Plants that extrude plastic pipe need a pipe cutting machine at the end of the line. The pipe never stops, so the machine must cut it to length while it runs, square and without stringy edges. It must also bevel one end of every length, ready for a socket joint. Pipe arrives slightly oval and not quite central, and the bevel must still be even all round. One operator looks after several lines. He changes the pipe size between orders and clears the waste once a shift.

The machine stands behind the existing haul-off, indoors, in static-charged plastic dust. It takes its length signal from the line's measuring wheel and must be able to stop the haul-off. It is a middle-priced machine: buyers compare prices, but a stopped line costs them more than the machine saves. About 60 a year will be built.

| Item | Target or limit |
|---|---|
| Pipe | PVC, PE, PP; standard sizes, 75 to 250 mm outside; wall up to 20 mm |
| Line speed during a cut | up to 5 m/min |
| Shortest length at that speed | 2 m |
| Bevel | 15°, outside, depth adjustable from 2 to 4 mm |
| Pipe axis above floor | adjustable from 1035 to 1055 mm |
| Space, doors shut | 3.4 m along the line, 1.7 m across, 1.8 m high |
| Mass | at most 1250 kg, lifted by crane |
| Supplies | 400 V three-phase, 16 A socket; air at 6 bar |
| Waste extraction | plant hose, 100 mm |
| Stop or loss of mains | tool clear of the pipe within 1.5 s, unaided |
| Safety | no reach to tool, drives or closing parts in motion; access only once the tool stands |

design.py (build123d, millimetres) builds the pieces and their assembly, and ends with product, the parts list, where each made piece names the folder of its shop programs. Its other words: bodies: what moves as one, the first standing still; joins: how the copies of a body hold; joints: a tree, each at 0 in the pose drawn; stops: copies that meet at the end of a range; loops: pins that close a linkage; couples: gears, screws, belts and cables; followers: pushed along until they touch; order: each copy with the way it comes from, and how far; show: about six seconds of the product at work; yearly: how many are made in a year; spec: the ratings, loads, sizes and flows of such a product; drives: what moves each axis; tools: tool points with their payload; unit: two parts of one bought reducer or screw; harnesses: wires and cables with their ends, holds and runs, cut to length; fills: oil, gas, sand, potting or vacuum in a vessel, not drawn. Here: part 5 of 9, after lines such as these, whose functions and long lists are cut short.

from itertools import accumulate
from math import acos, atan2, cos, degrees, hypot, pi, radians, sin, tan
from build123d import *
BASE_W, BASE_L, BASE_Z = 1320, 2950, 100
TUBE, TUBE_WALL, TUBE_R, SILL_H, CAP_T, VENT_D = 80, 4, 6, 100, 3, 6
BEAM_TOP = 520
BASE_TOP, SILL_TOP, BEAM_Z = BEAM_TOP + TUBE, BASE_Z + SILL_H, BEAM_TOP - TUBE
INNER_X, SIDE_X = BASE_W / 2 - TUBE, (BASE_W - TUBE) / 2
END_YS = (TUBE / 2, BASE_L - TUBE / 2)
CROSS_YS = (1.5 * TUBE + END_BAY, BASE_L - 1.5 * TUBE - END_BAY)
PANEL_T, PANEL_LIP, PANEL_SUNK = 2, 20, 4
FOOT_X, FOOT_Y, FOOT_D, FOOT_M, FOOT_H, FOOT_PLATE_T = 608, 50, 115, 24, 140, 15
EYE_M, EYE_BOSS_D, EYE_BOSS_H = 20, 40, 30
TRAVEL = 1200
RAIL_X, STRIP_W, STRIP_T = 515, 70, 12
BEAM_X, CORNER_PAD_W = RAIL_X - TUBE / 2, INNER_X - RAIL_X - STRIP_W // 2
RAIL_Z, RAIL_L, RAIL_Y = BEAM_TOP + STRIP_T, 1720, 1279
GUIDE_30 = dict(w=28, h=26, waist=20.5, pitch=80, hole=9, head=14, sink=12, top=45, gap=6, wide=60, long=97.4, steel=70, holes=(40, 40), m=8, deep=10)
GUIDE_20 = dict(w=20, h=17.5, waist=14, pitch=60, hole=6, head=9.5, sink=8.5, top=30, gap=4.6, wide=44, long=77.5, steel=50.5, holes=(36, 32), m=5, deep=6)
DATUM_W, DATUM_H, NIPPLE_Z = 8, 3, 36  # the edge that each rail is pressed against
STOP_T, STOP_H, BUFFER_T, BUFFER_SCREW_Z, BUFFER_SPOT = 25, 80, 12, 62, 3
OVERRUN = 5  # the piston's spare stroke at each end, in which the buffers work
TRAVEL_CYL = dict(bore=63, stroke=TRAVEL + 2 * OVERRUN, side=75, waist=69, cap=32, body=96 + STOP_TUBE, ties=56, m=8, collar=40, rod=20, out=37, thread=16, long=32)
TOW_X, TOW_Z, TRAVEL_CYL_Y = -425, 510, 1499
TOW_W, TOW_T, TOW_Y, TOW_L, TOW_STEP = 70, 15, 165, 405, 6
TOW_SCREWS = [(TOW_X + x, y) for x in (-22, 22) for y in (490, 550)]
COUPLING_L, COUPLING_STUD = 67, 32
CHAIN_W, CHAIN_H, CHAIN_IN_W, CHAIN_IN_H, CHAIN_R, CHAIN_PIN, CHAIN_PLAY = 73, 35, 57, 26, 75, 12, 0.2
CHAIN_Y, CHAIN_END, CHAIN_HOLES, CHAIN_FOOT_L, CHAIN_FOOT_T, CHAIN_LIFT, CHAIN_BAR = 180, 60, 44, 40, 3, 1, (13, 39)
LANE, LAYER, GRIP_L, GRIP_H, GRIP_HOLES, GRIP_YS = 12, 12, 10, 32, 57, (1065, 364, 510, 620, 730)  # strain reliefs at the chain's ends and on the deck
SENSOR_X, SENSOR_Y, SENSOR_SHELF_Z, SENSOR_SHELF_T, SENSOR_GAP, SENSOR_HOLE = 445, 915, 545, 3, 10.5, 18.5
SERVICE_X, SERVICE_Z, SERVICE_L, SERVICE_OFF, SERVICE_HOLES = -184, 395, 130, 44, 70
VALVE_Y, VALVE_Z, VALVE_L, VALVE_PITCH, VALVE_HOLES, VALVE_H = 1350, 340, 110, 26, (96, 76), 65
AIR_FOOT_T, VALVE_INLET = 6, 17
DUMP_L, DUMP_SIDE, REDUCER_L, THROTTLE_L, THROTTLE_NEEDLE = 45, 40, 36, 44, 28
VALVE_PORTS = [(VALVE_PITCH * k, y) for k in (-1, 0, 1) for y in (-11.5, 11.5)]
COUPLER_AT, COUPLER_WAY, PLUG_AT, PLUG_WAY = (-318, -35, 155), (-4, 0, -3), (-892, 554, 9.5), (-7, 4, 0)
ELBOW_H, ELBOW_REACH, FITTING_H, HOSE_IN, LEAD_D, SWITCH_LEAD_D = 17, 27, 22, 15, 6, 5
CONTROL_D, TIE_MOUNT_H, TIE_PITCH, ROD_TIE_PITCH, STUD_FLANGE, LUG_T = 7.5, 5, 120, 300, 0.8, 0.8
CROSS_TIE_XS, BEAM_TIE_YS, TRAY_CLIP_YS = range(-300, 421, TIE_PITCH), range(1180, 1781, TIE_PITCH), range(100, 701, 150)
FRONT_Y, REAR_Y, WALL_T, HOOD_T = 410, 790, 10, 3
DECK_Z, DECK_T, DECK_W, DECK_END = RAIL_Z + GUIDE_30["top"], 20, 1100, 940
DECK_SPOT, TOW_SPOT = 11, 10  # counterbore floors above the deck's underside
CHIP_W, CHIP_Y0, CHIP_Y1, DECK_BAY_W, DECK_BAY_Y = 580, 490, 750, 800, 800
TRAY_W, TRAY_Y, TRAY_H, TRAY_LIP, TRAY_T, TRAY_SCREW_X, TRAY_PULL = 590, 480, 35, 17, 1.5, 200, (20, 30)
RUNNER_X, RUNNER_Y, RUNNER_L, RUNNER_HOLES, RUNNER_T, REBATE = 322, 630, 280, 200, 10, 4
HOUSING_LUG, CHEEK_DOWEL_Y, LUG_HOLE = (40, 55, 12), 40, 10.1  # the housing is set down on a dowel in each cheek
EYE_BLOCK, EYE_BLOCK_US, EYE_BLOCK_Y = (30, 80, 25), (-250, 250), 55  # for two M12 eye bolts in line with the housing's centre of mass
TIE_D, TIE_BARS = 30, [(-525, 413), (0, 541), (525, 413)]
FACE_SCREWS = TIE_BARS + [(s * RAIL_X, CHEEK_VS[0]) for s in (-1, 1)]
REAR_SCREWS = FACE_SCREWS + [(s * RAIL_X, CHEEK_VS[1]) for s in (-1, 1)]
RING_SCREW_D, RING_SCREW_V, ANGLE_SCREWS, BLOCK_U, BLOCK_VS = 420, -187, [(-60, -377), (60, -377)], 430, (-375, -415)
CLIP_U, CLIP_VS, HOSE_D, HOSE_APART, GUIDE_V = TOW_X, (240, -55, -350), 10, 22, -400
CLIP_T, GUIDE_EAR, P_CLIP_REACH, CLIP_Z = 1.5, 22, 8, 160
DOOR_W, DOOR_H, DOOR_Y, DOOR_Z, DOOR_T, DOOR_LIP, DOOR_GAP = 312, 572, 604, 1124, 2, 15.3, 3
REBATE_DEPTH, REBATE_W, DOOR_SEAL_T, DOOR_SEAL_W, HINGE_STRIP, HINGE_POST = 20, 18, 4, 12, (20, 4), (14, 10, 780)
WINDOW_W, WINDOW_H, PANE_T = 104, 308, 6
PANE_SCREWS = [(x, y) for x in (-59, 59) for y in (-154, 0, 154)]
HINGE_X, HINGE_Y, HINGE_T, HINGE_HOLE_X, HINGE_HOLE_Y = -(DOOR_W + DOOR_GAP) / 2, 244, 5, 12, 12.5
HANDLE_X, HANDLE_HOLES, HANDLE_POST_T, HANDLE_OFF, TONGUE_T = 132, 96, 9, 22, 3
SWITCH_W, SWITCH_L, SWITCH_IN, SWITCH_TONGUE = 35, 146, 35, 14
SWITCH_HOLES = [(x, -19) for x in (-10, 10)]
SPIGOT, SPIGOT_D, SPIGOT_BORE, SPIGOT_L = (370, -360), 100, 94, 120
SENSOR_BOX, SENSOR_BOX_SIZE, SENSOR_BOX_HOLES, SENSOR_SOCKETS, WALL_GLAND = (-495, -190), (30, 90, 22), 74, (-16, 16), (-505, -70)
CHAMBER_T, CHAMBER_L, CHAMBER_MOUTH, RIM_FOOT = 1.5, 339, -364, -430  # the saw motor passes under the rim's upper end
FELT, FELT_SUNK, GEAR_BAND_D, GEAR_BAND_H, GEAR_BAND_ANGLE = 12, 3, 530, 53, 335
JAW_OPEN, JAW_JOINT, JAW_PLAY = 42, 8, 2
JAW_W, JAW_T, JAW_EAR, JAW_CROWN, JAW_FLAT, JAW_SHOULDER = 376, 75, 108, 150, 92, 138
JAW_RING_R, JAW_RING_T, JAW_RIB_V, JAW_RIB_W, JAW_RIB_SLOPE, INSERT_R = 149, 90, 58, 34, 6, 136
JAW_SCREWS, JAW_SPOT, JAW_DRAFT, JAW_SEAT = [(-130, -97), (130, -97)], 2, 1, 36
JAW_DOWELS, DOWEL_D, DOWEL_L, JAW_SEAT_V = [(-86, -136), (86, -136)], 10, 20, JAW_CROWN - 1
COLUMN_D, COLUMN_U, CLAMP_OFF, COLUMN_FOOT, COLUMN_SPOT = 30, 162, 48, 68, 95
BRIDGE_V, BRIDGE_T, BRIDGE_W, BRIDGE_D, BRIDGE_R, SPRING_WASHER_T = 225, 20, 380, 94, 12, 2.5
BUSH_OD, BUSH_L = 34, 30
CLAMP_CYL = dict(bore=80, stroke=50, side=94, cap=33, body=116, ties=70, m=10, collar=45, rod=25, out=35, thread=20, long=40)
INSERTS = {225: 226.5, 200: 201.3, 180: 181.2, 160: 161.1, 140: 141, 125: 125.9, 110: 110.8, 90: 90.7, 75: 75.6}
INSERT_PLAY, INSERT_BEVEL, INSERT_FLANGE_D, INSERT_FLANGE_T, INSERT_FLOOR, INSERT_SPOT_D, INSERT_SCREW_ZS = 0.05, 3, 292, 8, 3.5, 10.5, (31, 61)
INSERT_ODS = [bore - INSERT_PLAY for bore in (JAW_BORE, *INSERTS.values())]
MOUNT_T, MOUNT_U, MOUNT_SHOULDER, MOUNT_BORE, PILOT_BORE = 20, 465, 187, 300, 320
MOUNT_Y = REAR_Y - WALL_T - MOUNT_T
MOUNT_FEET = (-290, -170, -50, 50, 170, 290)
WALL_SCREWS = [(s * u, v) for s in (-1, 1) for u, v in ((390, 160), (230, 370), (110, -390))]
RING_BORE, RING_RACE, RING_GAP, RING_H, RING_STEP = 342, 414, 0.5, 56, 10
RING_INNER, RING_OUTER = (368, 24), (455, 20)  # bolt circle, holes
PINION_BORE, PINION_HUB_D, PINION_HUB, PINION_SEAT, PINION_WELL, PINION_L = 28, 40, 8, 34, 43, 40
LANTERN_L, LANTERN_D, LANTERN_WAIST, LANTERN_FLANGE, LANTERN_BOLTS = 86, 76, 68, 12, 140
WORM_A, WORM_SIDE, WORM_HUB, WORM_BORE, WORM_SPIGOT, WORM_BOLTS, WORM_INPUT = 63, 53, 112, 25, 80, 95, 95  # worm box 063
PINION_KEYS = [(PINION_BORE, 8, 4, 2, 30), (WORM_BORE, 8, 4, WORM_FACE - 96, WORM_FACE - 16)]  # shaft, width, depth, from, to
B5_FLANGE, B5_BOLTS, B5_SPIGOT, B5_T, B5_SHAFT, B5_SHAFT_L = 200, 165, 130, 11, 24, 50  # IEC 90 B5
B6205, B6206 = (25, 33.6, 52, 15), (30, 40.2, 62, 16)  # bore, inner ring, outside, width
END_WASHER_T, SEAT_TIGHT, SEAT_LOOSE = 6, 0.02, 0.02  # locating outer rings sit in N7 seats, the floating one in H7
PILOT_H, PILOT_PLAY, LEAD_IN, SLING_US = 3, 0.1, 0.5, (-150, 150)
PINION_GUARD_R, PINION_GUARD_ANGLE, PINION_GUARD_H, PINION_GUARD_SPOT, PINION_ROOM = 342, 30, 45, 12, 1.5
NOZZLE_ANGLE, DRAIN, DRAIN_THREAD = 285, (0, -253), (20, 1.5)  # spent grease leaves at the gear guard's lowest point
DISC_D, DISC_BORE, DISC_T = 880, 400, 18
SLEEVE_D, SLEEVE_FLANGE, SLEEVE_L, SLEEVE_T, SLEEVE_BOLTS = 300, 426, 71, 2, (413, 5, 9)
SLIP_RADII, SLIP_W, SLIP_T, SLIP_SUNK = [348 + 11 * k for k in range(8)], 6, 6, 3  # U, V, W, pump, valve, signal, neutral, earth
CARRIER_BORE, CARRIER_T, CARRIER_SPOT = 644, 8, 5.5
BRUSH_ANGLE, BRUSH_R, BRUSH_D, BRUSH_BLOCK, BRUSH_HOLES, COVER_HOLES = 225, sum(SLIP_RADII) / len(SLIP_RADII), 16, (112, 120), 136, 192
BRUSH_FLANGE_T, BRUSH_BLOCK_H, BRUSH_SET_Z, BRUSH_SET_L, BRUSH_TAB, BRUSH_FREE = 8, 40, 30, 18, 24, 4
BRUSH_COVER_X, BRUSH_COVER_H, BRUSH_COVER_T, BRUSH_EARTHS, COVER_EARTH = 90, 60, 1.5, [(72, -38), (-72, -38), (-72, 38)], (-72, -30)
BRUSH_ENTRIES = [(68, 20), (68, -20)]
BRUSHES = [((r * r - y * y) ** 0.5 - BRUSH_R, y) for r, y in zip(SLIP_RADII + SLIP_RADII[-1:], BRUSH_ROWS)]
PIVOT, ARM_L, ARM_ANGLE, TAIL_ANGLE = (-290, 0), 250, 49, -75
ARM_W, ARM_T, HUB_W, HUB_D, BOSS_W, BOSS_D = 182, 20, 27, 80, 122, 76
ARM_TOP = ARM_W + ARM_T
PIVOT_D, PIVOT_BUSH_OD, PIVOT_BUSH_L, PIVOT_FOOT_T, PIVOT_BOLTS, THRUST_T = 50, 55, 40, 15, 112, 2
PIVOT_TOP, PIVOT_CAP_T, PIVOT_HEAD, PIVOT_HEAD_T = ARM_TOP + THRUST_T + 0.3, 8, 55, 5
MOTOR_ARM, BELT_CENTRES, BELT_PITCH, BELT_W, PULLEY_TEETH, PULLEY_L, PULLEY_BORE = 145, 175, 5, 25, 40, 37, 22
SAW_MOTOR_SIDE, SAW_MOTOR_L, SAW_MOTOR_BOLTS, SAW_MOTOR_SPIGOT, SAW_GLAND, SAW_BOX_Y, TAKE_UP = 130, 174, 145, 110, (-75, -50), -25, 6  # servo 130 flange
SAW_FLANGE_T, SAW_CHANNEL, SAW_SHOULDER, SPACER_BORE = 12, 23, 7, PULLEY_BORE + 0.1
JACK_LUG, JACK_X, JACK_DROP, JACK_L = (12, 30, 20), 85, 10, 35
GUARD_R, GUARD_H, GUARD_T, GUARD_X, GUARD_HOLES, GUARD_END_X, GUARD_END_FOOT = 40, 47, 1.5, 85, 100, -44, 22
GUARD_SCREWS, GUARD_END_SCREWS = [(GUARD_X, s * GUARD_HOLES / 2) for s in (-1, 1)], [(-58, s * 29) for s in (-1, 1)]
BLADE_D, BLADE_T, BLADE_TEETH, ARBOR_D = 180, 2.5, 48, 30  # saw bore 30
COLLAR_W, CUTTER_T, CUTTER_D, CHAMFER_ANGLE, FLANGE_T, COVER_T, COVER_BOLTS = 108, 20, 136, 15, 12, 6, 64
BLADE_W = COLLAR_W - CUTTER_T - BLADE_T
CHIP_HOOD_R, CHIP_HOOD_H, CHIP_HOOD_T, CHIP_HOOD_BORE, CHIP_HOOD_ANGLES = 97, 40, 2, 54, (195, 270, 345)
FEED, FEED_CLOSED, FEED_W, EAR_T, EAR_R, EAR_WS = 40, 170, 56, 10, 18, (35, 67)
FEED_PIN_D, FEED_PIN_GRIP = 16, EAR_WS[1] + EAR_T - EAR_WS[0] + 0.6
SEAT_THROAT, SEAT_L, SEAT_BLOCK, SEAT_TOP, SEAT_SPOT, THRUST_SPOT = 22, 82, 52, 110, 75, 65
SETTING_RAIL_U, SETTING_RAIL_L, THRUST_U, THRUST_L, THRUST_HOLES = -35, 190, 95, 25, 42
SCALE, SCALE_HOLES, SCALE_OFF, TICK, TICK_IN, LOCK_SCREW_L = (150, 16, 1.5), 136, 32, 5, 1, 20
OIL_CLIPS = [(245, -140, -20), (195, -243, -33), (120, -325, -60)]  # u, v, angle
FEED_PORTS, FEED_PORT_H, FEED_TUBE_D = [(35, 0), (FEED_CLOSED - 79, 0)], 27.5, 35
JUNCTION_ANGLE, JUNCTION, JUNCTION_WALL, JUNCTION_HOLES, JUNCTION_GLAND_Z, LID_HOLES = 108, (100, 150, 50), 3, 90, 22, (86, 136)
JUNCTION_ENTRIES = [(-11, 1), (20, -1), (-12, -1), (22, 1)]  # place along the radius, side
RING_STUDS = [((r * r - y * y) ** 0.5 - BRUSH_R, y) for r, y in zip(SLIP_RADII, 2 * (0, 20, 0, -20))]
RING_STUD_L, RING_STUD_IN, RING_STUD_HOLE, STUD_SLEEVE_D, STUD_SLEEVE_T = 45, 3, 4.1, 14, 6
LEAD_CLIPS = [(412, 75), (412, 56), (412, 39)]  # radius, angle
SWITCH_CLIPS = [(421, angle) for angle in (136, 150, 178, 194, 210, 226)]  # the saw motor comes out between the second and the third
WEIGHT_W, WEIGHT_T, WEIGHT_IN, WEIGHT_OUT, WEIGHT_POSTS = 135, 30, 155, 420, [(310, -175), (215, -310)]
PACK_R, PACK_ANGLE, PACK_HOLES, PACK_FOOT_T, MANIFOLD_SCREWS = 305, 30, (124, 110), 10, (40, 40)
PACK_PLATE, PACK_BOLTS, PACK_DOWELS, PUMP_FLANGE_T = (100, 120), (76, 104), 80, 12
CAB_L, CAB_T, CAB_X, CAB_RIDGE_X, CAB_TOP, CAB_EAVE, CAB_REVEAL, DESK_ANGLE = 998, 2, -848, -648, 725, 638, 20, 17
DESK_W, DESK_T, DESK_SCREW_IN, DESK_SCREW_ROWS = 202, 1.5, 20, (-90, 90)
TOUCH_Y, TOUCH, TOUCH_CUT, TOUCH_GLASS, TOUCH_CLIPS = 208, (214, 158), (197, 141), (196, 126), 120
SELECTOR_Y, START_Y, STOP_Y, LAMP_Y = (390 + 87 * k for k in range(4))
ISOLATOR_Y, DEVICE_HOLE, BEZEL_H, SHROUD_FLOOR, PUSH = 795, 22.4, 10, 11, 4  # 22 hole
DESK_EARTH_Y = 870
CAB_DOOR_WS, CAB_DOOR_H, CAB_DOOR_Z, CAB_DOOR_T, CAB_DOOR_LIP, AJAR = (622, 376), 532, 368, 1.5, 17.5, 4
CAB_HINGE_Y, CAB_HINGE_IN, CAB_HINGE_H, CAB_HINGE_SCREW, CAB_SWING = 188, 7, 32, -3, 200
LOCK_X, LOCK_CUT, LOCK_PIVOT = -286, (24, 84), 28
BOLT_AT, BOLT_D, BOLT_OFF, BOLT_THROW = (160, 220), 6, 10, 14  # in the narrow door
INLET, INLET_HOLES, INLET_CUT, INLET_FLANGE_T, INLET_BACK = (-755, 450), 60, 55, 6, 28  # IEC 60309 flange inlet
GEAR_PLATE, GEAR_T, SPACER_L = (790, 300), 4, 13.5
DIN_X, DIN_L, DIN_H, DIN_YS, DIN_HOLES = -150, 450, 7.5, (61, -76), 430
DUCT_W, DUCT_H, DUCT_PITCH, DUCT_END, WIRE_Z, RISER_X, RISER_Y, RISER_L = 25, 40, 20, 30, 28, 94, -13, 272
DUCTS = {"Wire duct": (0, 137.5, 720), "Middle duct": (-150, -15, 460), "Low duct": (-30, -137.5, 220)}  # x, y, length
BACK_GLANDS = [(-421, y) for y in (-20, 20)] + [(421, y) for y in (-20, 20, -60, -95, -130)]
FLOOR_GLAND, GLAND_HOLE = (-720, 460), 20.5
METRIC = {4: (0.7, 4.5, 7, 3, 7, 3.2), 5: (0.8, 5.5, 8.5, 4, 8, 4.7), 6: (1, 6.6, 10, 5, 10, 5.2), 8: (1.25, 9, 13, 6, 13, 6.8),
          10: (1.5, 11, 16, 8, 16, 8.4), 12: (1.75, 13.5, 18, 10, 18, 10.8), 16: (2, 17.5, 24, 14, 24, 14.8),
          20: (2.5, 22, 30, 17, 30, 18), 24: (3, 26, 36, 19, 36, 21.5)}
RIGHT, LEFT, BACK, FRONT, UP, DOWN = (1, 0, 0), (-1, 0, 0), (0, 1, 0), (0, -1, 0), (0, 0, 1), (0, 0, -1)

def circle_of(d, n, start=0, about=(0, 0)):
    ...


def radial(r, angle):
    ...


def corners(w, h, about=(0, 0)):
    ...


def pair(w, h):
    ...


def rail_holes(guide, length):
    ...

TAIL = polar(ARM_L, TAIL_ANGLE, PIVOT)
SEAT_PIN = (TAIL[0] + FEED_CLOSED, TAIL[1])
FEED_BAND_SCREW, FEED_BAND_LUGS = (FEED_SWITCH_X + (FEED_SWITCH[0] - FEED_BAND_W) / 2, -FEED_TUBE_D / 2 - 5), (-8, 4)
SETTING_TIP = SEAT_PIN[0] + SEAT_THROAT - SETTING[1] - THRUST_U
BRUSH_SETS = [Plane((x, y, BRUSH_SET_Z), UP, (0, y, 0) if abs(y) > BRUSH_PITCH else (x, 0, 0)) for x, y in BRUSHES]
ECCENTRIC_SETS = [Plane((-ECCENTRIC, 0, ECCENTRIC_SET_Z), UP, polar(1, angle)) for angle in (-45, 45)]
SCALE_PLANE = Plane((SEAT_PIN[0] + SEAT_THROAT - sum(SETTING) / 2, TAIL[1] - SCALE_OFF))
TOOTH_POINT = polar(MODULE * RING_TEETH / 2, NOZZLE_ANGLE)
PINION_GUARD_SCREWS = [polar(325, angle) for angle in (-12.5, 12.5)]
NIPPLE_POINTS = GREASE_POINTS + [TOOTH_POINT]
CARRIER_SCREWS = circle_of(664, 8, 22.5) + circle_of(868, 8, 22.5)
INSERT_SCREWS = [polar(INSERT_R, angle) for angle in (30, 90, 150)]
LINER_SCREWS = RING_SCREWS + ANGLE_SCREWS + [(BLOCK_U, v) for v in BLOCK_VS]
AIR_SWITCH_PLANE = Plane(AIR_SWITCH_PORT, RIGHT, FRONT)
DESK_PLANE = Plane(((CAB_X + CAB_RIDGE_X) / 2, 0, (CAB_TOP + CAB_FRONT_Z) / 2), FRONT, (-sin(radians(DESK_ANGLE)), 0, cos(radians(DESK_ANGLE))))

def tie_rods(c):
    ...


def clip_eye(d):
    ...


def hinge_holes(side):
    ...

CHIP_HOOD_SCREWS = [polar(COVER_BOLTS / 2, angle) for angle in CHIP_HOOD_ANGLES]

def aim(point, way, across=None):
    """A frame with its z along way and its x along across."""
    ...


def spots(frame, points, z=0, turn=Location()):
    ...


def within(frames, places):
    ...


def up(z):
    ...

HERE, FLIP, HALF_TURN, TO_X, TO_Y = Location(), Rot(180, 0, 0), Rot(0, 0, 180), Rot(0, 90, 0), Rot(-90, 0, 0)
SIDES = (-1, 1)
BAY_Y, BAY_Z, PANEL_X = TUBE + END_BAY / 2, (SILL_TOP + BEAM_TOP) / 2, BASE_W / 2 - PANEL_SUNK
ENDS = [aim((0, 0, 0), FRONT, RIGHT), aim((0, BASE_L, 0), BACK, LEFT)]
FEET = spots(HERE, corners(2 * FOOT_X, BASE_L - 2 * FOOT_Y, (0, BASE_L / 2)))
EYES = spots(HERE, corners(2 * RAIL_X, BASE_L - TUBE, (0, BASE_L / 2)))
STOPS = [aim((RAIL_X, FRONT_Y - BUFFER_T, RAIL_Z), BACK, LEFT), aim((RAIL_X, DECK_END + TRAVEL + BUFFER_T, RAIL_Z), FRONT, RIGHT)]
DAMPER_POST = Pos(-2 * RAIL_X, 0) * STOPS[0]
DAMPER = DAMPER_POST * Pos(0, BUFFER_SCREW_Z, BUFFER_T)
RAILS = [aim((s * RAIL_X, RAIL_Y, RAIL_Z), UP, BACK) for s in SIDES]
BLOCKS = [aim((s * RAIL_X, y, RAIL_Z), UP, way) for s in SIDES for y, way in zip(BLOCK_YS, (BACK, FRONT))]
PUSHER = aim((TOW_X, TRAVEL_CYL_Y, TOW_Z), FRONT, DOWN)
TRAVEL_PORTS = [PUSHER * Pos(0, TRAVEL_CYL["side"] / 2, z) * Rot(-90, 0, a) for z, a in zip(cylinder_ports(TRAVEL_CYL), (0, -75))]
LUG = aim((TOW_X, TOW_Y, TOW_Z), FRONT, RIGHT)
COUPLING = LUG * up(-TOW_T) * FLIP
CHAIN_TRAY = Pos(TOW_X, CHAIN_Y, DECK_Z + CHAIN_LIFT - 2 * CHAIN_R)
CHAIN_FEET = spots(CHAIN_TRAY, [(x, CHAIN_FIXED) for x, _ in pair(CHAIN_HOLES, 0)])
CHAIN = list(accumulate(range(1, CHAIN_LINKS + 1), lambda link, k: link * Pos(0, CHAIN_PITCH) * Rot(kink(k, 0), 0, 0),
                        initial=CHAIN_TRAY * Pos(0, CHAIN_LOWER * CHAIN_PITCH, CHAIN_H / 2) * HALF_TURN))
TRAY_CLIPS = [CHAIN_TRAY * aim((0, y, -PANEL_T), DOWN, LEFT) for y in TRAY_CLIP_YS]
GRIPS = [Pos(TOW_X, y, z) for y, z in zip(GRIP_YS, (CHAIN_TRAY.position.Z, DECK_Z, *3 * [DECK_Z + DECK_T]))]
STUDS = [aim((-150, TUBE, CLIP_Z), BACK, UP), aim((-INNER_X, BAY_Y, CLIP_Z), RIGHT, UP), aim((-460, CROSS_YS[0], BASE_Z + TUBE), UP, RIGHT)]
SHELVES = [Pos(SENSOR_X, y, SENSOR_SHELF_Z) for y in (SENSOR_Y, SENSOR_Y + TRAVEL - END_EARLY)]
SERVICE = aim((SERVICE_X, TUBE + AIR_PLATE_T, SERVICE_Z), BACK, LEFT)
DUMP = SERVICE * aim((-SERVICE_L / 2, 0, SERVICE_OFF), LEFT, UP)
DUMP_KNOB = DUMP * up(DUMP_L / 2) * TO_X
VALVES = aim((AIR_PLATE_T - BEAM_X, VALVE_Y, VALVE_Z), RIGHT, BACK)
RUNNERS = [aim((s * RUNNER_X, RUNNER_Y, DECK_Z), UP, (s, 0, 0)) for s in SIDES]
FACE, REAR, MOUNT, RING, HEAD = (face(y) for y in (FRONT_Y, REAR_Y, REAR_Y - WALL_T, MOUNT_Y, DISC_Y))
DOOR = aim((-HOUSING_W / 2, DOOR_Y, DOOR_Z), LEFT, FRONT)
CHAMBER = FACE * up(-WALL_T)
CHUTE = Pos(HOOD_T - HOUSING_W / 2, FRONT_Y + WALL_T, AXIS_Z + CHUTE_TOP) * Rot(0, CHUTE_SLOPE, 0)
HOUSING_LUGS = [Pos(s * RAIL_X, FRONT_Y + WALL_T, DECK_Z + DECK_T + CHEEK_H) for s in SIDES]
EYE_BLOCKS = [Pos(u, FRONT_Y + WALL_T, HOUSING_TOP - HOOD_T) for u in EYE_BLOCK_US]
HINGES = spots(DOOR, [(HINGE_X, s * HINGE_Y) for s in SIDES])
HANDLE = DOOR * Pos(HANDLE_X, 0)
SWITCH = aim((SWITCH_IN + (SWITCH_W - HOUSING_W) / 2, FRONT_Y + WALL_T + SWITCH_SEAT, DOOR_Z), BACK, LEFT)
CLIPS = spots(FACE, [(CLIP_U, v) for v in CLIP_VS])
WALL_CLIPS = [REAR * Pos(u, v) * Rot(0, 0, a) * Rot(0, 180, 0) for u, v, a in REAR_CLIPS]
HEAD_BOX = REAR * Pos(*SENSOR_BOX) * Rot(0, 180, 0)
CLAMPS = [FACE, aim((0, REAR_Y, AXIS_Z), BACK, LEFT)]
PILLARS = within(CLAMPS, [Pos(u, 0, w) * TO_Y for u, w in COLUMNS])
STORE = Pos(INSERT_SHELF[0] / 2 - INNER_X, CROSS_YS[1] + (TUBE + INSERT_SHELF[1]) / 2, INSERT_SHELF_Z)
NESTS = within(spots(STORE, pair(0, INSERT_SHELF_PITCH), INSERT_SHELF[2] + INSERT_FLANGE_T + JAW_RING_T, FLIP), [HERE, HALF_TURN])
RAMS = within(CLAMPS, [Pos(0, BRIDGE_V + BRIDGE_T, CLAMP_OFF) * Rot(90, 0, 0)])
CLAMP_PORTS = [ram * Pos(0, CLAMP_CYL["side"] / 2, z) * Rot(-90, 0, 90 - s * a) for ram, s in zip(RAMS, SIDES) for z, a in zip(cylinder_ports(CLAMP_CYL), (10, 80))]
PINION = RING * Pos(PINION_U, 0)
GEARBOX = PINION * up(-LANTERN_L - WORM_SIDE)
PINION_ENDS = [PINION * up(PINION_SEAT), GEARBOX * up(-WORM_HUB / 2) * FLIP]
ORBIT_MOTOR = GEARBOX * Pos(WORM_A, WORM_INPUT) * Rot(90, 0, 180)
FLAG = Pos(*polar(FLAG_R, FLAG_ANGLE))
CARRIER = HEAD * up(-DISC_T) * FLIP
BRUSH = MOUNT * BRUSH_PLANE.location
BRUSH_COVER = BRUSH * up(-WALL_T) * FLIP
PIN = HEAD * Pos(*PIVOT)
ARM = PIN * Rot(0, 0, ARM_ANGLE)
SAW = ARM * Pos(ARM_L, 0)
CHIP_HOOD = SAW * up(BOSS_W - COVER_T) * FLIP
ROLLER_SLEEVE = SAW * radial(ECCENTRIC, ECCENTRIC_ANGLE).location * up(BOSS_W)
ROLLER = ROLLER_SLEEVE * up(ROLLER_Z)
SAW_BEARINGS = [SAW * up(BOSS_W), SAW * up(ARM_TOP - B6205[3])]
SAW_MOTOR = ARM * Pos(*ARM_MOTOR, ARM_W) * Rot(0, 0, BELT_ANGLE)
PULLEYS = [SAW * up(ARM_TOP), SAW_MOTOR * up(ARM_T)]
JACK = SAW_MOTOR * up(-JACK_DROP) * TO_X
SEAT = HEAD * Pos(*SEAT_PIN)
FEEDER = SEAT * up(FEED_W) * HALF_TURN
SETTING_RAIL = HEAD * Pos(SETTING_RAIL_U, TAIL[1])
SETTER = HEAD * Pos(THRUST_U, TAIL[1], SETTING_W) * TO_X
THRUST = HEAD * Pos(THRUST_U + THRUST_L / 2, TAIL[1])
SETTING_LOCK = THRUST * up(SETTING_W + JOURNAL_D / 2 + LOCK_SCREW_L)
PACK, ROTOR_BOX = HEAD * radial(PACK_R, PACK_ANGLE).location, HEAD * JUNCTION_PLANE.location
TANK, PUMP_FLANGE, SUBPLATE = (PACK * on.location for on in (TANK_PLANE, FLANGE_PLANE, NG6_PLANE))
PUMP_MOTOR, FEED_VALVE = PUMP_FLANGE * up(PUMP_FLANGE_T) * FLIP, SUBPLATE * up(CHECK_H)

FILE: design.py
DISC_CLIPS = [HEAD * Pos(u, v) * Rot(0, 0, a) for u, v, a in OIL_CLIPS]
RIM_CLIPS = [HEAD * radial(*clip).location * HALF_TURN for clip in LEAD_CLIPS]
LOOP_CLIPS = [HEAD * radial(*clip).location for clip in SWITCH_CLIPS]
DESK = DESK_PLANE.location * up(DESK_T)
PANEL, SELECTOR, START, STOP, LAMP, ISOLATOR = (DESK * Pos(-y, 0) for y in (TOUCH_Y, SELECTOR_Y, START_Y, STOP_Y, LAMP_Y, ISOLATOR_Y))
UNDER_DESK = up(-DESK_T - CAB_T) * FLIP
CAB_FRONT = aim((CAB_X + CAB_REVEAL, CAB_L / 2, CAB_DOOR_Z), LEFT, FRONT)
CAB_BACK = aim((-INNER_X - PANEL_SUNK, BAY_Y, BAY_Z), RIGHT, BACK)
WIDE_PIN, NARROW_PIN = (CAB_FRONT * Pos(s * (CAB_L / 2 + CAB_T - CAB_HINGE_IN), 0, CAB_REVEAL - CAB_HINGE_IN) for s in (1, -1))
WIDE_DOOR = WIDE_PIN * Rot(0, AJAR, 0) * Pos(CAB_HINGE_IN - CAB_DOOR_WS[0] / 2, 0, CAB_HINGE_IN)
NARROW_DOOR = NARROW_PIN * Pos(CAB_DOOR_WS[1] / 2 - CAB_HINGE_IN, 0, CAB_HINGE_IN)
BOLT = NARROW_DOOR * Pos(*BOLT_AT, -BOLT_OFF)
MAINS = aim((INLET[0], CAB_L + CAB_T, INLET[1]), BACK, LEFT)
HINGE_FEET = within([WIDE_PIN, NARROW_PIN * HALF_TURN], spots(HERE, pair(0, 2 * CAB_HINGE_Y)))
DOOR_EDGES = [WIDE_PIN * Rot(0, AJAR, 0), NARROW_PIN * HALF_TURN]
HINGE_FORKS = within(DOOR_EDGES, spots(HERE, pair(0, 2 * CAB_HINGE_Y)))
LOCK = WIDE_DOOR * Pos(LOCK_X, 0)
GEAR = aim((-INNER_X - PANEL_SUNK - PANEL_T - SPACER_L - GEAR_T, BAY_Y, BAY_Z), LEFT, FRONT)
TOP_ROW, LOW_ROW = (GEAR * Pos(0, y, DIN_H) for y in DIN_YS)
RISER = GEAR * Pos(RISER_X, RISER_Y) * Rot(0, 0, 90)
TOP_DUCT, MIDDLE_DUCT, LOW_DUCT = (GEAR * Pos(x, y) for x, y, _ in DUCTS.values())
GLANDS = spots(CAB_BACK, BACK_GLANDS) + spots(HERE, [FLOOR_GLAND], BASE_Z, FLIP)
EARTHS = [*[aim((-BASE_W / 2, y, 172), LEFT, UP) for y in (915, 620)], aim((-770, 0, 400), BACK, DOWN), aim((-770, CAB_L, 330), FRONT, DOWN),
          WIDE_DOOR * aim((230, 20, -CAB_DOOR_T), DOWN, FRONT), NARROW_DOOR * aim((-110, -50, -CAB_DOOR_T), DOWN, FRONT), aim((-770, CAB_L, 560), FRONT, UP)]
LID_EARTHS = [DESK_PLANE.location * aim((-DESK_EARTH_Y, 0, 0), DOWN, LEFT), BRUSH_COVER * aim((*COVER_EARTH, BRUSH_COVER_H - BRUSH_COVER_T), DOWN, BACK)]
CROSS_BACK = CROSS_YS[0] + TUBE / 2
BRUSH_GLANDS = spots(BRUSH_COVER, BRUSH_ENTRIES, BRUSH_COVER_H)
BOX_GLANDS = [ROTOR_BOX * aim((x, s * JUNCTION[1] / 2, JUNCTION_GLAND_Z), (0, s, 0), RIGHT) for x, s in JUNCTION_ENTRIES]

PLACES = {
    # Base
    "Side sill": [aim((s * SIDE_X, BASE_L / 2, BASE_Z + SILL_H / 2), UP, (s, 0, 0)) for s in SIDES],
    "End sill": [Pos(0, y, BASE_Z + SILL_H / 2) for y in END_YS],
    "Cross member": [Pos(0, y, BASE_Z + TUBE / 2) for y in CROSS_YS],
    "Post": [aim((s * SIDE_X, y, BAY_Z), UP, (0, s, 0)) for s in SIDES for y in END_YS + CROSS_YS],
    "Beam post": [Pos(s * RAIL_X, y, (BASE_Z + TUBE + BEAM_Z) / 2) for s in SIDES for y in CROSS_YS],
    "Rail beam": [Pos(s * RAIL_X, BASE_L / 2, BEAM_Z + TUBE / 2) for s in SIDES],
    "End beam": [Pos(0, y, BEAM_Z + TUBE / 2) for y in END_YS],
    "Top beam": [Pos(s * SIDE_X, BASE_L / 2, BEAM_TOP + TUBE / 2) for s in SIDES],
    "Beam cap": within(ENDS, [Pos(s * SIDE_X, BEAM_TOP + TUBE / 2, -CAP_T) for s in SIDES]),
    "Sill cap": within(ENDS, [Pos(s * SIDE_X, BASE_Z + SILL_H / 2, -CAP_T) for s in SIDES]),
    "Foot boss": within(FEET, [up(BASE_Z)]),
    "Foot plate": within(FEET, [up(BASE_Z - FOOT_PLATE_T)]),
    "Foot": FEET,
    "Foot nut": within(FEET, [up(BASE_Z - FOOT_PLATE_T) * FLIP]),
    "Eye boss": within(EYES, [up(BEAM_TOP - EYE_BOSS_H)]),
    "Rail strip": [Pos(s * RAIL_X, BASE_L / 2, BEAM_TOP) for s in SIDES],
    "Corner pad": spots(HERE, corners(2 * INNER_X - CORNER_PAD_W, BASE_L - TUBE, (0, BASE_L / 2)), BEAM_TOP),
    "Lifting eye": within(EYES, [up(RAIL_Z) * Rot(0, 0, 90)]),
    "Side panel": [aim((s * PANEL_X, y, BAY_Z), (s, 0, 0), (0, s, 0)) for s, y in ((-1, BASE_L - BAY_Y), (1, BAY_Y), (1, BASE_L - BAY_Y))],
    "Middle panel": [aim((s * PANEL_X, BASE_L / 2, BAY_Z), (s, 0, 0), (0, s, 0)) for s in SIDES],
    "End panel": within(ENDS, [Pos(0, (SILL_TOP + BEAM_Z) / 2, -PANEL_SUNK)]),
    # Travel
    "End stop": STOPS,
    "Buffer": STOPS,
    "Buffer washer": within(STOPS, [Pos(0, BUFFER_SCREW_Z, BUFFER_SPOT)]),
    "Buffer screw": within(STOPS, [Pos(0, BUFFER_SCREW_Z, BUFFER_SPOT + 1.6)]),
    "Damper post": [DAMPER_POST],
    "Shock absorber": [DAMPER],
    "Shock absorber rod": [DAMPER],
    "Damper nut": [DAMPER * up(-BUFFER_T - STOP_T) * FLIP],
    "Guide rail": RAILS,
    "Guide block": BLOCKS,
    "Block nipple": [block * aim((GUIDE_30["long"] / 2, 0, NIPPLE_Z), RIGHT, (0, s, 0)) for block, s in zip(BLOCKS, (-1, 1, 1, -1))],
    "Rail screw": within(RAILS, spots(HERE, rail_holes(GUIDE_30, RAIL_L), GUIDE_30["h"] - GUIDE_30["sink"])),
    "Cylinder bracket": [PUSHER * Rot(0, 0, 90)],
    "Cylinder rest": [Pos(TOW_X, BASE_L - TUBE, TOW_Z - TRAVEL_CYL["side"] / 2)],
    "Travel cylinder head": [PUSHER],
    "Travel cylinder cap": [PUSHER],
    "Travel cylinder barrel": [PUSHER],
    "Travel cylinder tie": spots(PUSHER, tie_rods(TRAVEL_CYL)),
    "Travel cylinder rod": [PUSHER * up(TRAVEL + OVERRUN)],
    "Travel cylinder screw": spots(PUSHER, tie_rods(TRAVEL_CYL), TOW_T),
    "Travel elbow": TRAVEL_PORTS,
    "Travel elbow ring": TRAVEL_PORTS,
    "Floating coupling": [COUPLING],
    "Coupling nut": [COUPLING * up(COUPLING_L), LUG, LUG * up(8)],
    "Chain tray": [CHAIN_TRAY],
    "Fixed chain end": CHAIN[:1],
    "Chain link": CHAIN[:-1],
    "Towed chain end": CHAIN[-1:],
    "Chain pin": within(CHAIN, [Rot(0, s * 90, 0) for s in SIDES]),
    "Chain tow screw": spots(CHAIN[-1], [(x, CHAIN_END) for x, _ in pair(CHAIN_HOLES, 0)], CHAIN_H / 2 - CHAIN_FOOT_T, FLIP),
    "Chain screw": within(CHAIN_FEET, [up(CHAIN_FOOT_T)]),
    "Chain nut": within(CHAIN_FEET, [up(-PANEL_T) * FLIP]),
    "Fixed grip": GRIPS[:1],
    "Fixed grip screw": spots(GRIPS[0], pair(GRIP_HOLES, 0), GRIP_H),
    "Fixed grip nut": spots(GRIPS[0], pair(GRIP_HOLES, 0), -PANEL_T, FLIP),
    "Moving grip": GRIPS[1:],
    "Moving grip screw": within(GRIPS[1:], spots(HERE, pair(GRIP_HOLES, 0), GRIP_H)),
    "Sensor bracket": SHELVES,
    "Travel sensor": within(SHELVES, [up(DECK_Z - SENSOR_GAP - SENSOR_SHELF_Z)]),
    "Travel sensor nut": within(SHELVES, [HERE, up(-SENSOR_SHELF_T) * FLIP]),
    "Sensor tie mount": [aim((x, CROSS_BACK, 150), BACK, DOWN) for x in CROSS_TIE_XS] + [aim((RAIL_X, CROSS_BACK, 290), BACK, LEFT)]
                        + [aim((RAIL_X, y, BEAM_Z), DOWN, LEFT) for y in BEAM_TIE_YS],
    "Tray stud": TRAY_CLIPS,
    "Tray clip": within(TRAY_CLIPS, [up(STUD_FLANGE)]),
    "Tray clip nut": within(TRAY_CLIPS, [up(STUD_FLANGE + CLIP_T)]),
    # Air
    "Air plate": [SERVICE],
    "Valve plate": [VALVES],
    "Service unit": [SERVICE],
    "Dump valve": [DUMP],
    "Dump knob": [DUMP_KNOB],
    "Valve bank": [VALVES],
    "Assist regulator": [VALVES * Pos(*port, VALVE_H + z) * Rot(0, 0, 90) for port, z in zip(VALVE_PORTS[4:], (FITTING_H, THROTTLE_L))],  # 1 bar helps the pipe along, 1.5 bar brings the carriage home
    "Pressure switch": [VALVES * AIR_SWITCH_PLANE.location],
    "Air unit screw": spots(SERVICE, pair(0, SERVICE_HOLES), AIR_FOOT_T) + spots(VALVES, pair(*VALVE_HOLES), AIR_FOOT_T),
    "Supply fitting": [SERVICE * Pos(SERVICE_L / 2, 0, SERVICE_OFF) * TO_X, DUMP * up(DUMP_L), VALVES * Pos(-VALVE_L / 2, 0, VALVE_INLET) * Rot(0, -90, 0)],
    "Valve fitting": spots(VALVES, VALVE_PORTS[:-1], VALVE_H),
    "Return throttle": spots(VALVES, VALVE_PORTS[-1:], VALVE_H),
    "Air coupler": [aim(COUPLER_AT, COUPLER_WAY)],
    "Clip stud": STUDS,
    "P-clip": STUDS,
    "P-clip nut": within(STUDS, [up(CLIP_T)]),
    "Hose tie mount": [stud * Pos(clip_eye(12)[0], k * TIE_PITCH) for stud, steps in zip(STUDS, ((-1, -2), (2, 1, -1, -2))) for k in steps],
    # Carriage and housing
    "Deck": [Pos(0, FRONT_Y, DECK_Z)],
    "Deck screw": within(BLOCKS, spots(HERE, corners(*GUIDE_30["holes"]), GUIDE_30["top"] + DECK_SPOT)),
    "Cheek": [Pos(s * RAIL_X, (FRONT_Y + REAR_Y) / 2, DECK_Z + DECK_T) for s in SIDES],
    "Cheek dowel": within(HOUSING_LUGS, [Pos(0, CHEEK_DOWEL_Y, -DOWEL_L / 2)]),
    "Face angle": [Pos(0, FRONT_Y + WALL_T, DECK_Z + DECK_T)],
    "Face block": [Pos(BLOCK_U, FRONT_Y + WALL_T, DECK_Z + DECK_T)],
    "Travel flag": [Pos(SENSOR_X, SENSOR_Y, DECK_Z) * FLIP],
    "Tow arm": [Pos(TOW_X, TOW_Y, DECK_Z)],
    "Tow lug": [LUG],
    "Tow screw": spots(HERE, TOW_SCREWS, DECK_Z + TOW_SPOT),
    "Tray runner": RUNNERS,
    "Runner screw": within(RUNNERS, spots(HERE, pair(0, RUNNER_HOLES), -RUNNER_T, FLIP)),
    "Chip tray": [Pos(0, DECK_BAY_Y, DECK_Z)],
    "Tray screw": [aim((s * TRAY_SCREW_X, DECK_BAY_Y + TRAY_T, DECK_Z + DECK_T / 2), BACK) for s in SIDES],
    "Rear wall": [REAR],
    "Wall screw": spots(REAR, WALL_SCREWS, 0, FLIP),
    "Dust spigot": spots(REAR, [SPIGOT], 0, FLIP),
    "Tie bar": spots(MOUNT, TIE_BARS),
    "Rear screw": spots(REAR, REAR_SCREWS, 0, FLIP),
    "Face plate": [CHAMBER],
    "Face screw": spots(FACE, FACE_SCREWS),
    "Hood": [FACE],
    "Housing lug": HOUSING_LUGS,
    "Eye block": EYE_BLOCKS,
    "Eye plug": within(EYE_BLOCKS, [Pos(0, EYE_BLOCK_Y, HOOD_T)]),
    "Door frame": [DOOR * up(-REBATE_DEPTH) * FLIP],
    "Door seal": [DOOR * up(DOOR_T - REBATE_DEPTH)],
    "Hinge post": [DOOR * up(-HOOD_T)],
    "Door stop": [SWITCH],
    "Door switch": [SWITCH],
    "Locking bolt": [SWITCH],
    "Switch screw": spots(SWITCH, SWITCH_HOLES, SWITCH_W),
    "Fixed leaf": HINGES,
    "Fixed leaf screw": spots(DOOR, hinge_holes(-1), HINGE_T),
    "Door leaf": HINGES,
    "Door leaf screw": spots(DOOR, hinge_holes(1), HINGE_T),
    "Head door": [DOOR],
    "Hinge strip": [DOOR * up(-DOOR_T)],
    "Window": [DOOR * up(-DOOR_T)],
    "Window screw": spots(DOOR, PANE_SCREWS),
    "Window nut": spots(DOOR, PANE_SCREWS, -DOOR_T - PANE_T, FLIP),
    "Handle post": spots(HANDLE, pair(0, HANDLE_HOLES)),
    "Handle bar": [HANDLE],
    "Door tongue": [HANDLE * up(-DOOR_T)],
    "Handle screw": spots(HANDLE, pair(0, HANDLE_HOLES), -DOOR_T - TONGUE_T, FLIP),
    "Hose clip": CLIPS,
    "Hose guide": spots(FACE, [(CLIP_U, GUIDE_V)]),
    "Clip screw": within(CLIPS + WALL_CLIPS, [up(CLIP_T)]) + spots(FACE, [(CLIP_U - GUIDE_EAR, GUIDE_V)], CLIP_T),
    "Rear clip": WALL_CLIPS,
    "Sensor box": [HEAD_BOX],
    "Sensor box screw": spots(HEAD_BOX, pair(0, SENSOR_BOX_HOLES), SENSOR_BOX_SIZE[2] - 4),
    "Wall gland": spots(REAR, [WALL_GLAND], 0, FLIP),
    "Wall tie mount": spots(REAR, [(-340, 0)], 0, FLIP),
    # Chip chamber
    "Chamber liner": [CHAMBER],
    "Nut ring": [CHAMBER],
    "Chamber rim": [CHAMBER],
    "Chip chute": [CHUTE],
    "Suction duct": [CHAMBER],
    "Chamber screw": [MOUNT * Pos(u, MOUNT_U + CHAMBER_T, MOUNT_T / 2) * TO_Y for u in SLING_US],
    "Liner screw": spots(FACE, LINER_SCREWS),
    "Ring guard": [RING * Rot(0, 0, 90)],
    "Rim felt": [HEAD * up(-FELT_SUNK - FELT)],
    "Gear guard": [RING * Rot(0, 0, -GEAR_BAND_ANGLE / 2)],
    "Gear felt": [RING * up(PINION_GUARD_H)],
    # Clamps
    "Lower jaw": within(CLAMPS, [HALF_TURN]),
    "Jaw boss": within(CLAMPS, spots(HERE, JAW_SCREWS, -WALL_T, FLIP)),
    "Jaw dowel": within(CLAMPS, spots(HERE, JAW_DOWELS, -WALL_T)),
    "Jaw screw": within(CLAMPS, spots(HERE, JAW_SCREWS, JAW_T - JAW_SPOT)),
    "Column": within(PILLARS, [up(-COLUMN_FOOT)]),
    "Column screw": within(PILLARS, [up(-COLUMN_SPOT) * FLIP]),
    "Upper jaw": within(CLAMPS, [Pos(0, JAW_OPEN)]),
    "Jaw bush": within(PILLARS, [up(JAW_OPEN + JAW_JOINT + BUSH_L) * FLIP, up(JAW_OPEN + JAW_EAR - BUSH_L)]),
    "Bridge": within(RAMS, [HERE]),
    "Bridge washer": within(PILLARS, [up(BRIDGE_V + BRIDGE_T)]),
    "Bridge screw": within(PILLARS, [up(BRIDGE_V + BRIDGE_T + SPRING_WASHER_T)]),
    "Clamp cylinder head": RAMS,
    "Clamp cylinder cap": RAMS,
    "Clamp cylinder barrel": RAMS,
    "Clamp cylinder tie": within(RAMS, spots(HERE, tie_rods(CLAMP_CYL))),
    "Clamp cylinder rod": RAMS,
    "Clamp rod nut": within(CLAMPS, [Pos(0, JAW_OPEN + JAW_SEAT_V, CLAMP_OFF) * TO_Y]),
    "Clamp cylinder screw": within(RAMS, spots(HERE, tie_rods(CLAMP_CYL), BRIDGE_T)),
    "Clamp elbow": CLAMP_PORTS,
    "Clamp elbow ring": CLAMP_PORTS,
    "Insert shelf": [STORE],
    "Insert 225": NESTS,
    "Insert 200": NESTS,
    "Insert 180": NESTS,
    "Insert 160": NESTS,
    "Insert 140": NESTS,
    "Insert 125": NESTS,
    "Insert 110": NESTS,
    "Insert 90": NESTS,
    "Insert 75": NESTS,
    "Shell screw": within(NESTS, [aim((0, INSERT_ODS[k] / 2 - INSERT_FLOOR, INSERT_SCREW_ZS[k % 2]), FRONT, RIGHT) for k in range(1, len(INSERTS))]),
    "Insert screw": within(NESTS, spots(HERE, INSERT_SCREWS, JAW_RING_T, FLIP)),
    # Orbit drive
    "Mounting plate": [MOUNT],
    "Pinion guard": [RING],
    "Pinion guard washer": spots(RING, PINION_GUARD_SCREWS, PINION_GUARD_SPOT),
    "Pinion guard screw": spots(RING, PINION_GUARD_SCREWS, PINION_GUARD_SPOT + 1.6),
    "Ring nipple": spots(MOUNT, NIPPLE_POINTS, 0, FLIP),
    "Grease nozzle": spots(RING, [TOOTH_POINT]),
    "Grease cup": spots(MOUNT, [DRAIN], 0, FLIP),
    "Mounting screw": [Pos(x, MOUNT_Y + MOUNT_T / 2, DECK_Z + DECK_SPOT) * FLIP for x in MOUNT_FEET],
    "Slewing inner ring": [RING],
    "Slewing outer ring": [RING],
    "Slewing screw": spots(RING, circle_of(*RING_INNER), RING_H - RING_STEP),
    "Pinion": [PINION],
    "Pinion shaft": [PINION],
    "Pinion key": [PINION * Pos(PINION_BORE / 2 - 4, 0, sum(PINION_KEYS[0][3:]) / 2)],
    "Gearbox key": [GEARBOX * Pos(WORM_BORE / 2 - 4, 0)],
    "Pinion washer": PINION_ENDS,
    "Pinion screw": within(PINION_ENDS, [up(END_WASHER_T)]),
    "Pinion bearing inner": [PINION * up(-B6206[3])],
    "Pinion bearing outer": [PINION * up(-B6206[3])],
    "Pinion housing": [PINION],
    "Pinion housing screw": spots(PINION, circle_of(LANTERN_BOLTS, 4), -MOUNT_T - LANTERN_FLANGE, FLIP),
    "Gearbox case": [GEARBOX],
    "Gearbox output": [GEARBOX],
    "Gearbox worm": [ORBIT_MOTOR],
    "Gearbox bolt": spots(GEARBOX, circle_of(WORM_BOLTS, 4, 45), WORM_SIDE + LANTERN_FLANGE),
    "Orbit motor case": [ORBIT_MOTOR],
    "Orbit motor shaft": [ORBIT_MOTOR],
    "Orbit motor bolt": spots(ORBIT_MOTOR, circle_of(B5_BOLTS, 4, 45), 10),
    "Orbit motor nut": spots(ORBIT_MOTOR, circle_of(B5_BOLTS, 4, 45), -B5_T, FLIP),
    "Orbit sensor": [HEAD * FLAG * up(-DISC_T - SENSOR_GAP)],
    "Orbit sensor nut": [RING * FLAG, MOUNT * FLAG * FLIP],
    "Brush block": [BRUSH],
    "Brush block washer": spots(BRUSH, pair(0, BRUSH_HOLES), -BRUSH_FLANGE_T, FLIP),
    "Brush block screw": spots(BRUSH, pair(0, BRUSH_HOLES), -BRUSH_FLANGE_T - 1.6, FLIP),
    "Brush holder": spots(BRUSH, BRUSHES),
    "Brush": spots(BRUSH, BRUSHES),
    "Brush set screw": [BRUSH * on.location * up(BRUSH_D / 2 - 0.02 + 8) for on in BRUSH_SETS],
    "Head earth stud": spots(BRUSH_COVER, BRUSH_EARTHS, 0, Rot(0, 0, 90)),
    "Head earth nut": spots(BRUSH_COVER, BRUSH_EARTHS, LUG_T),
    "Brush cover": [BRUSH_COVER],
    "Brush cover screw": spots(BRUSH_COVER, pair(0, COVER_HOLES), BRUSH_COVER_T),
    "Brush gland": BRUSH_GLANDS[:1],
    "Pump gland": BRUSH_GLANDS[1:],
    "Brush gland nut": within(BRUSH_GLANDS, [up(-BRUSH_COVER_T) * FLIP]),

    # Rotor
    "Disc": [HEAD],
    "Disc screw": spots(HEAD, circle_of(*RING_OUTER)),
    "Orbit flag": [HEAD * FLAG * up(-DISC_T) * FLIP],
    "Dust sleeve": [HEAD * up(-SLEEVE_L)],
    "Sleeve flange": [HEAD],
    "Sleeve screw": spots(HEAD, circle_of(*SLEEVE_BOLTS), SLEEVE_T),
    "Ring carrier": [CARRIER],
    "Carrier screw": spots(CARRIER, CARRIER_SCREWS, CARRIER_SPOT),
    "Slip ring U": [CARRIER * up(CARRIER_T - SLIP_SUNK)],
    "Slip ring V": [CARRIER * up(CARRIER_T - SLIP_SUNK)],
    "Slip ring W": [CARRIER * up(CARRIER_T - SLIP_SUNK)],
    "Slip ring pump": [CARRIER * up(CARRIER_T - SLIP_SUNK)],
    "Slip ring valve": [CARRIER * up(CARRIER_T - SLIP_SUNK)],
    "Slip ring signal": [CARRIER * up(CARRIER_T - SLIP_SUNK)],
    "Slip ring neutral": [CARRIER * up(CARRIER_T - SLIP_SUNK)],
    "Slip ring earth": [CARRIER * up(CARRIER_T - SLIP_SUNK)],
    "Ring stud": spots(ROTOR_BOX, RING_STUDS, RING_STUD_L - DISC_T - CARRIER_T + SLIP_SUNK - RING_STUD_IN),
    "Stud sleeve": spots(ROTOR_BOX, RING_STUDS[:-1]),
    "Earth sleeve": spots(ROTOR_BOX, RING_STUDS[-1:]),
    "Ring stud nut": spots(ROTOR_BOX, RING_STUDS, STUD_SLEEVE_T),
    "Ring lug nut": spots(ROTOR_BOX, RING_STUDS, STUD_SLEEVE_T + METRIC[4][5] + LUG_T),
    "Pivot foot": [PIN],
    "Pivot foot screw": spots(PIN, circle_of(PIVOT_BOLTS, 4, 45), PIVOT_FOOT_T),
    "Pivot pin": [PIN],
    "Thrust washer": [PIN * up(HUB_W - THRUST_T), PIN * up(PIVOT_TOP - THRUST_T)],
    "Pivot cap": [PIN * up(PIVOT_TOP)],
    "Pivot cap screw": [PIN * up(PIVOT_TOP + PIVOT_CAP_T)],
    "Arm plate": [ARM * up(ARM_W)],
    "Arm hub": [PIN * up(HUB_W)],
    "Pivot bush": [PIN * up(HUB_W + PIVOT_BUSH_L) * FLIP, PIN * up(ARM_TOP - PIVOT_BUSH_L)],
    "Tail lever": [PIN * Rot(0, 0, TAIL_ANGLE) * up(w) for w in EAR_WS],
    "Spindle housing": [SAW * up(BOSS_W)],
    "Spindle bearing outer": SAW_BEARINGS,
    "Spindle bearing inner": SAW_BEARINGS,
    "Bearing spacer": [SAW * up(BOSS_W + B6205[3])],
    "Bearing cover": [SAW * up(BOSS_W) * FLIP],
    "Bearing cover screw": spots(SAW, circle_of(COVER_BOLTS, 4, 45), BOSS_W - COVER_T, FLIP),
    "Roller sleeve": [ROLLER_SLEEVE],
    "Roller set screw": [ROLLER_SLEEVE * on.location * up(BOSS_D / 2 + 10) for on in ECCENTRIC_SETS],
    "Roller bearing inner": [ROLLER],
    "Roller bearing outer": [ROLLER],
    "Copy roller": [ROLLER],
    "Chip hood plate": [CHIP_HOOD],
    "Chip hood rim": [CHIP_HOOD],
    "Chip hood screw": spots(CHIP_HOOD, CHIP_HOOD_SCREWS, CHIP_HOOD_T),
    "Spindle": [SAW],
    "Blade key": [SAW * Pos(ARBOR_D / 2 - 4, 0, COLLAR_W - 16.5)],
    "Chamfer cutter": [SAW * up(COLLAR_W - CUTTER_T)],
    "Saw blade": [SAW * up(BLADE_W)],
    "Blade flange": [SAW * up(BLADE_W)],
    "Blade nut": [SAW * up(BLADE_W - FLANGE_T) * FLIP],
    "Pulley key": [SAW * Pos(PULLEY_BORE / 2 - 3.5, 0, ARM_TOP + 17.5)],
    "Spindle pulley": PULLEYS[:1],
    "Pulley": PULLEYS[1:],
    "Pulley washer": within(PULLEYS, [up(PULLEY_L)]),
    "Pulley screw": within(PULLEYS, [up(PULLEY_L + END_WASHER_T)]),
    "Belt": [PULLEYS[1] * up(8.5)],
    "Saw motor case": [SAW_MOTOR],
    "Saw motor shaft": [SAW_MOTOR],
    "Saw motor washer": spots(SAW_MOTOR, circle_of(SAW_MOTOR_BOLTS, 4, 45), ARM_T),
    "Saw motor screw": spots(SAW_MOTOR, circle_of(SAW_MOTOR_BOLTS, 4, 45), ARM_T + 1.6),
    "Saw motor nut": spots(SAW_MOTOR, circle_of(SAW_MOTOR_BOLTS, 4, 45), -SAW_FLANGE_T, FLIP),
    "Pulley spacer": [SAW_MOTOR * up(SAW_SHOULDER)],
    "Jack lug": [SAW_MOTOR * Pos(JACK_X, 0)],
    "Jack screw": [JACK * up(SAW_MOTOR_SIDE / 2 + JACK_L)],
    "Jack nut": [JACK * up(JACK_X + JACK_LUG[0] / 2)],
    "Belt guard": PULLEYS[1:],
    "Guard end": PULLEYS[1:],
    "Belt guard screw": spots(PULLEYS[1], GUARD_SCREWS + GUARD_END_SCREWS, GUARD_T),
    "Setting rail": [SETTING_RAIL],
    "Setting rail screw": spots(SETTING_RAIL, rail_holes(GUIDE_20, SETTING_RAIL_L), GUIDE_20["h"] - GUIDE_20["sink"]),
    "Setting block": [SEAT * Pos(SEAT_BLOCK, 0)],
    "Cylinder seat": [SEAT],
    "Seat screw": spots(SEAT, corners(*GUIDE_20["holes"], (SEAT_BLOCK, 0)), SEAT_SPOT),
    "Setting screw": [SETTER],
    "Stop washer": [SETTER * up(SETTING_TIP) * FLIP],
    "Stop washer screw": [SETTER * up(SETTING_TIP - 2) * FLIP],
    "Setting washer": [SETTER * up(THRUST_L + 0.1)],
    "Setting nut": [SETTER * up(THRUST_L + 3.1)],
    "Thrust block": [THRUST],
    "Thrust block screw": spots(THRUST, pair(0, THRUST_HOLES), THRUST_SPOT),
    "Setting lock": [SETTING_LOCK],
    "Setting scale": [HEAD * SCALE_PLANE.location],
    "Scale screw": spots(HEAD * SCALE_PLANE.location, pair(SCALE_HOLES, 0), SCALE[2]),
    "Feed cylinder barrel": [FEEDER],
    "Feed cylinder rod": [FEEDER],
    "Feed switch": [FEEDER],
    "Band screw": spots(FEEDER, [FEED_BAND_SCREW], FEED_BAND_LUGS[1]),
    "Feed pin": spots(HEAD, [SEAT_PIN, TAIL], EAR_WS[1] + EAR_T),
    "Feed pin clip": spots(HEAD, [SEAT_PIN, TAIL], EAR_WS[1] + EAR_T - FEED_PIN_GRIP - 1.32, Rot(0, 0, 90)),
    "Feed fitting": [FEEDER * Pos(x, FEED_PORT_H) * TO_Y for x, _ in FEED_PORTS],
    "Disc clip": DISC_CLIPS,
    "Junction box": [ROTOR_BOX],
    "Junction lid": [ROTOR_BOX * up(JUNCTION[2])],
    "Lid screw": spots(ROTOR_BOX, corners(*LID_HOLES), JUNCTION[2] + JUNCTION_WALL),
    "Saw gland": BOX_GLANDS[:1],
    "Pack gland": BOX_GLANDS[1:3],
    "Switch gland": BOX_GLANDS[3:],
    "Box gland nut": within(BOX_GLANDS, [up(-JUNCTION_WALL) * FLIP]),
    "Rim clip": RIM_CLIPS,
    "Lead clip": LOOP_CLIPS,
    "Disc clip screw": within(DISC_CLIPS + RIM_CLIPS + LOOP_CLIPS, [up(CLIP_T)]) + spots(ROTOR_BOX, pair(0, JUNCTION_HOLES), JUNCTION_WALL),
    "Weight post": spots(HEAD, WEIGHT_POSTS),
    "Counterweight": [HEAD * up(WEIGHT_W)],
    "Counterweight screw": spots(HEAD, WEIGHT_POSTS, WEIGHT_W + WEIGHT_T),
    # Feed pack
    "Pack foot": [PACK],
    "Power pack screw": spots(PACK, corners(*PACK_HOLES), PACK_FOOT_T),
    "Manifold": [PACK],
    "Manifold screw": spots(PACK, corners(*MANIFOLD_SCREWS), 0, FLIP),
    "Pump flange": [PUMP_FLANGE],
    "Flange dowel": spots(PUMP_FLANGE, pair(PACK_DOWELS, 0), -10),
    "Pump flange screw": spots(PUMP_FLANGE, corners(*PACK_BOLTS), PUMP_FLANGE_T),
    "Pump motor case": [PUMP_MOTOR],
    "Pump motor shaft": [PUMP_MOTOR],
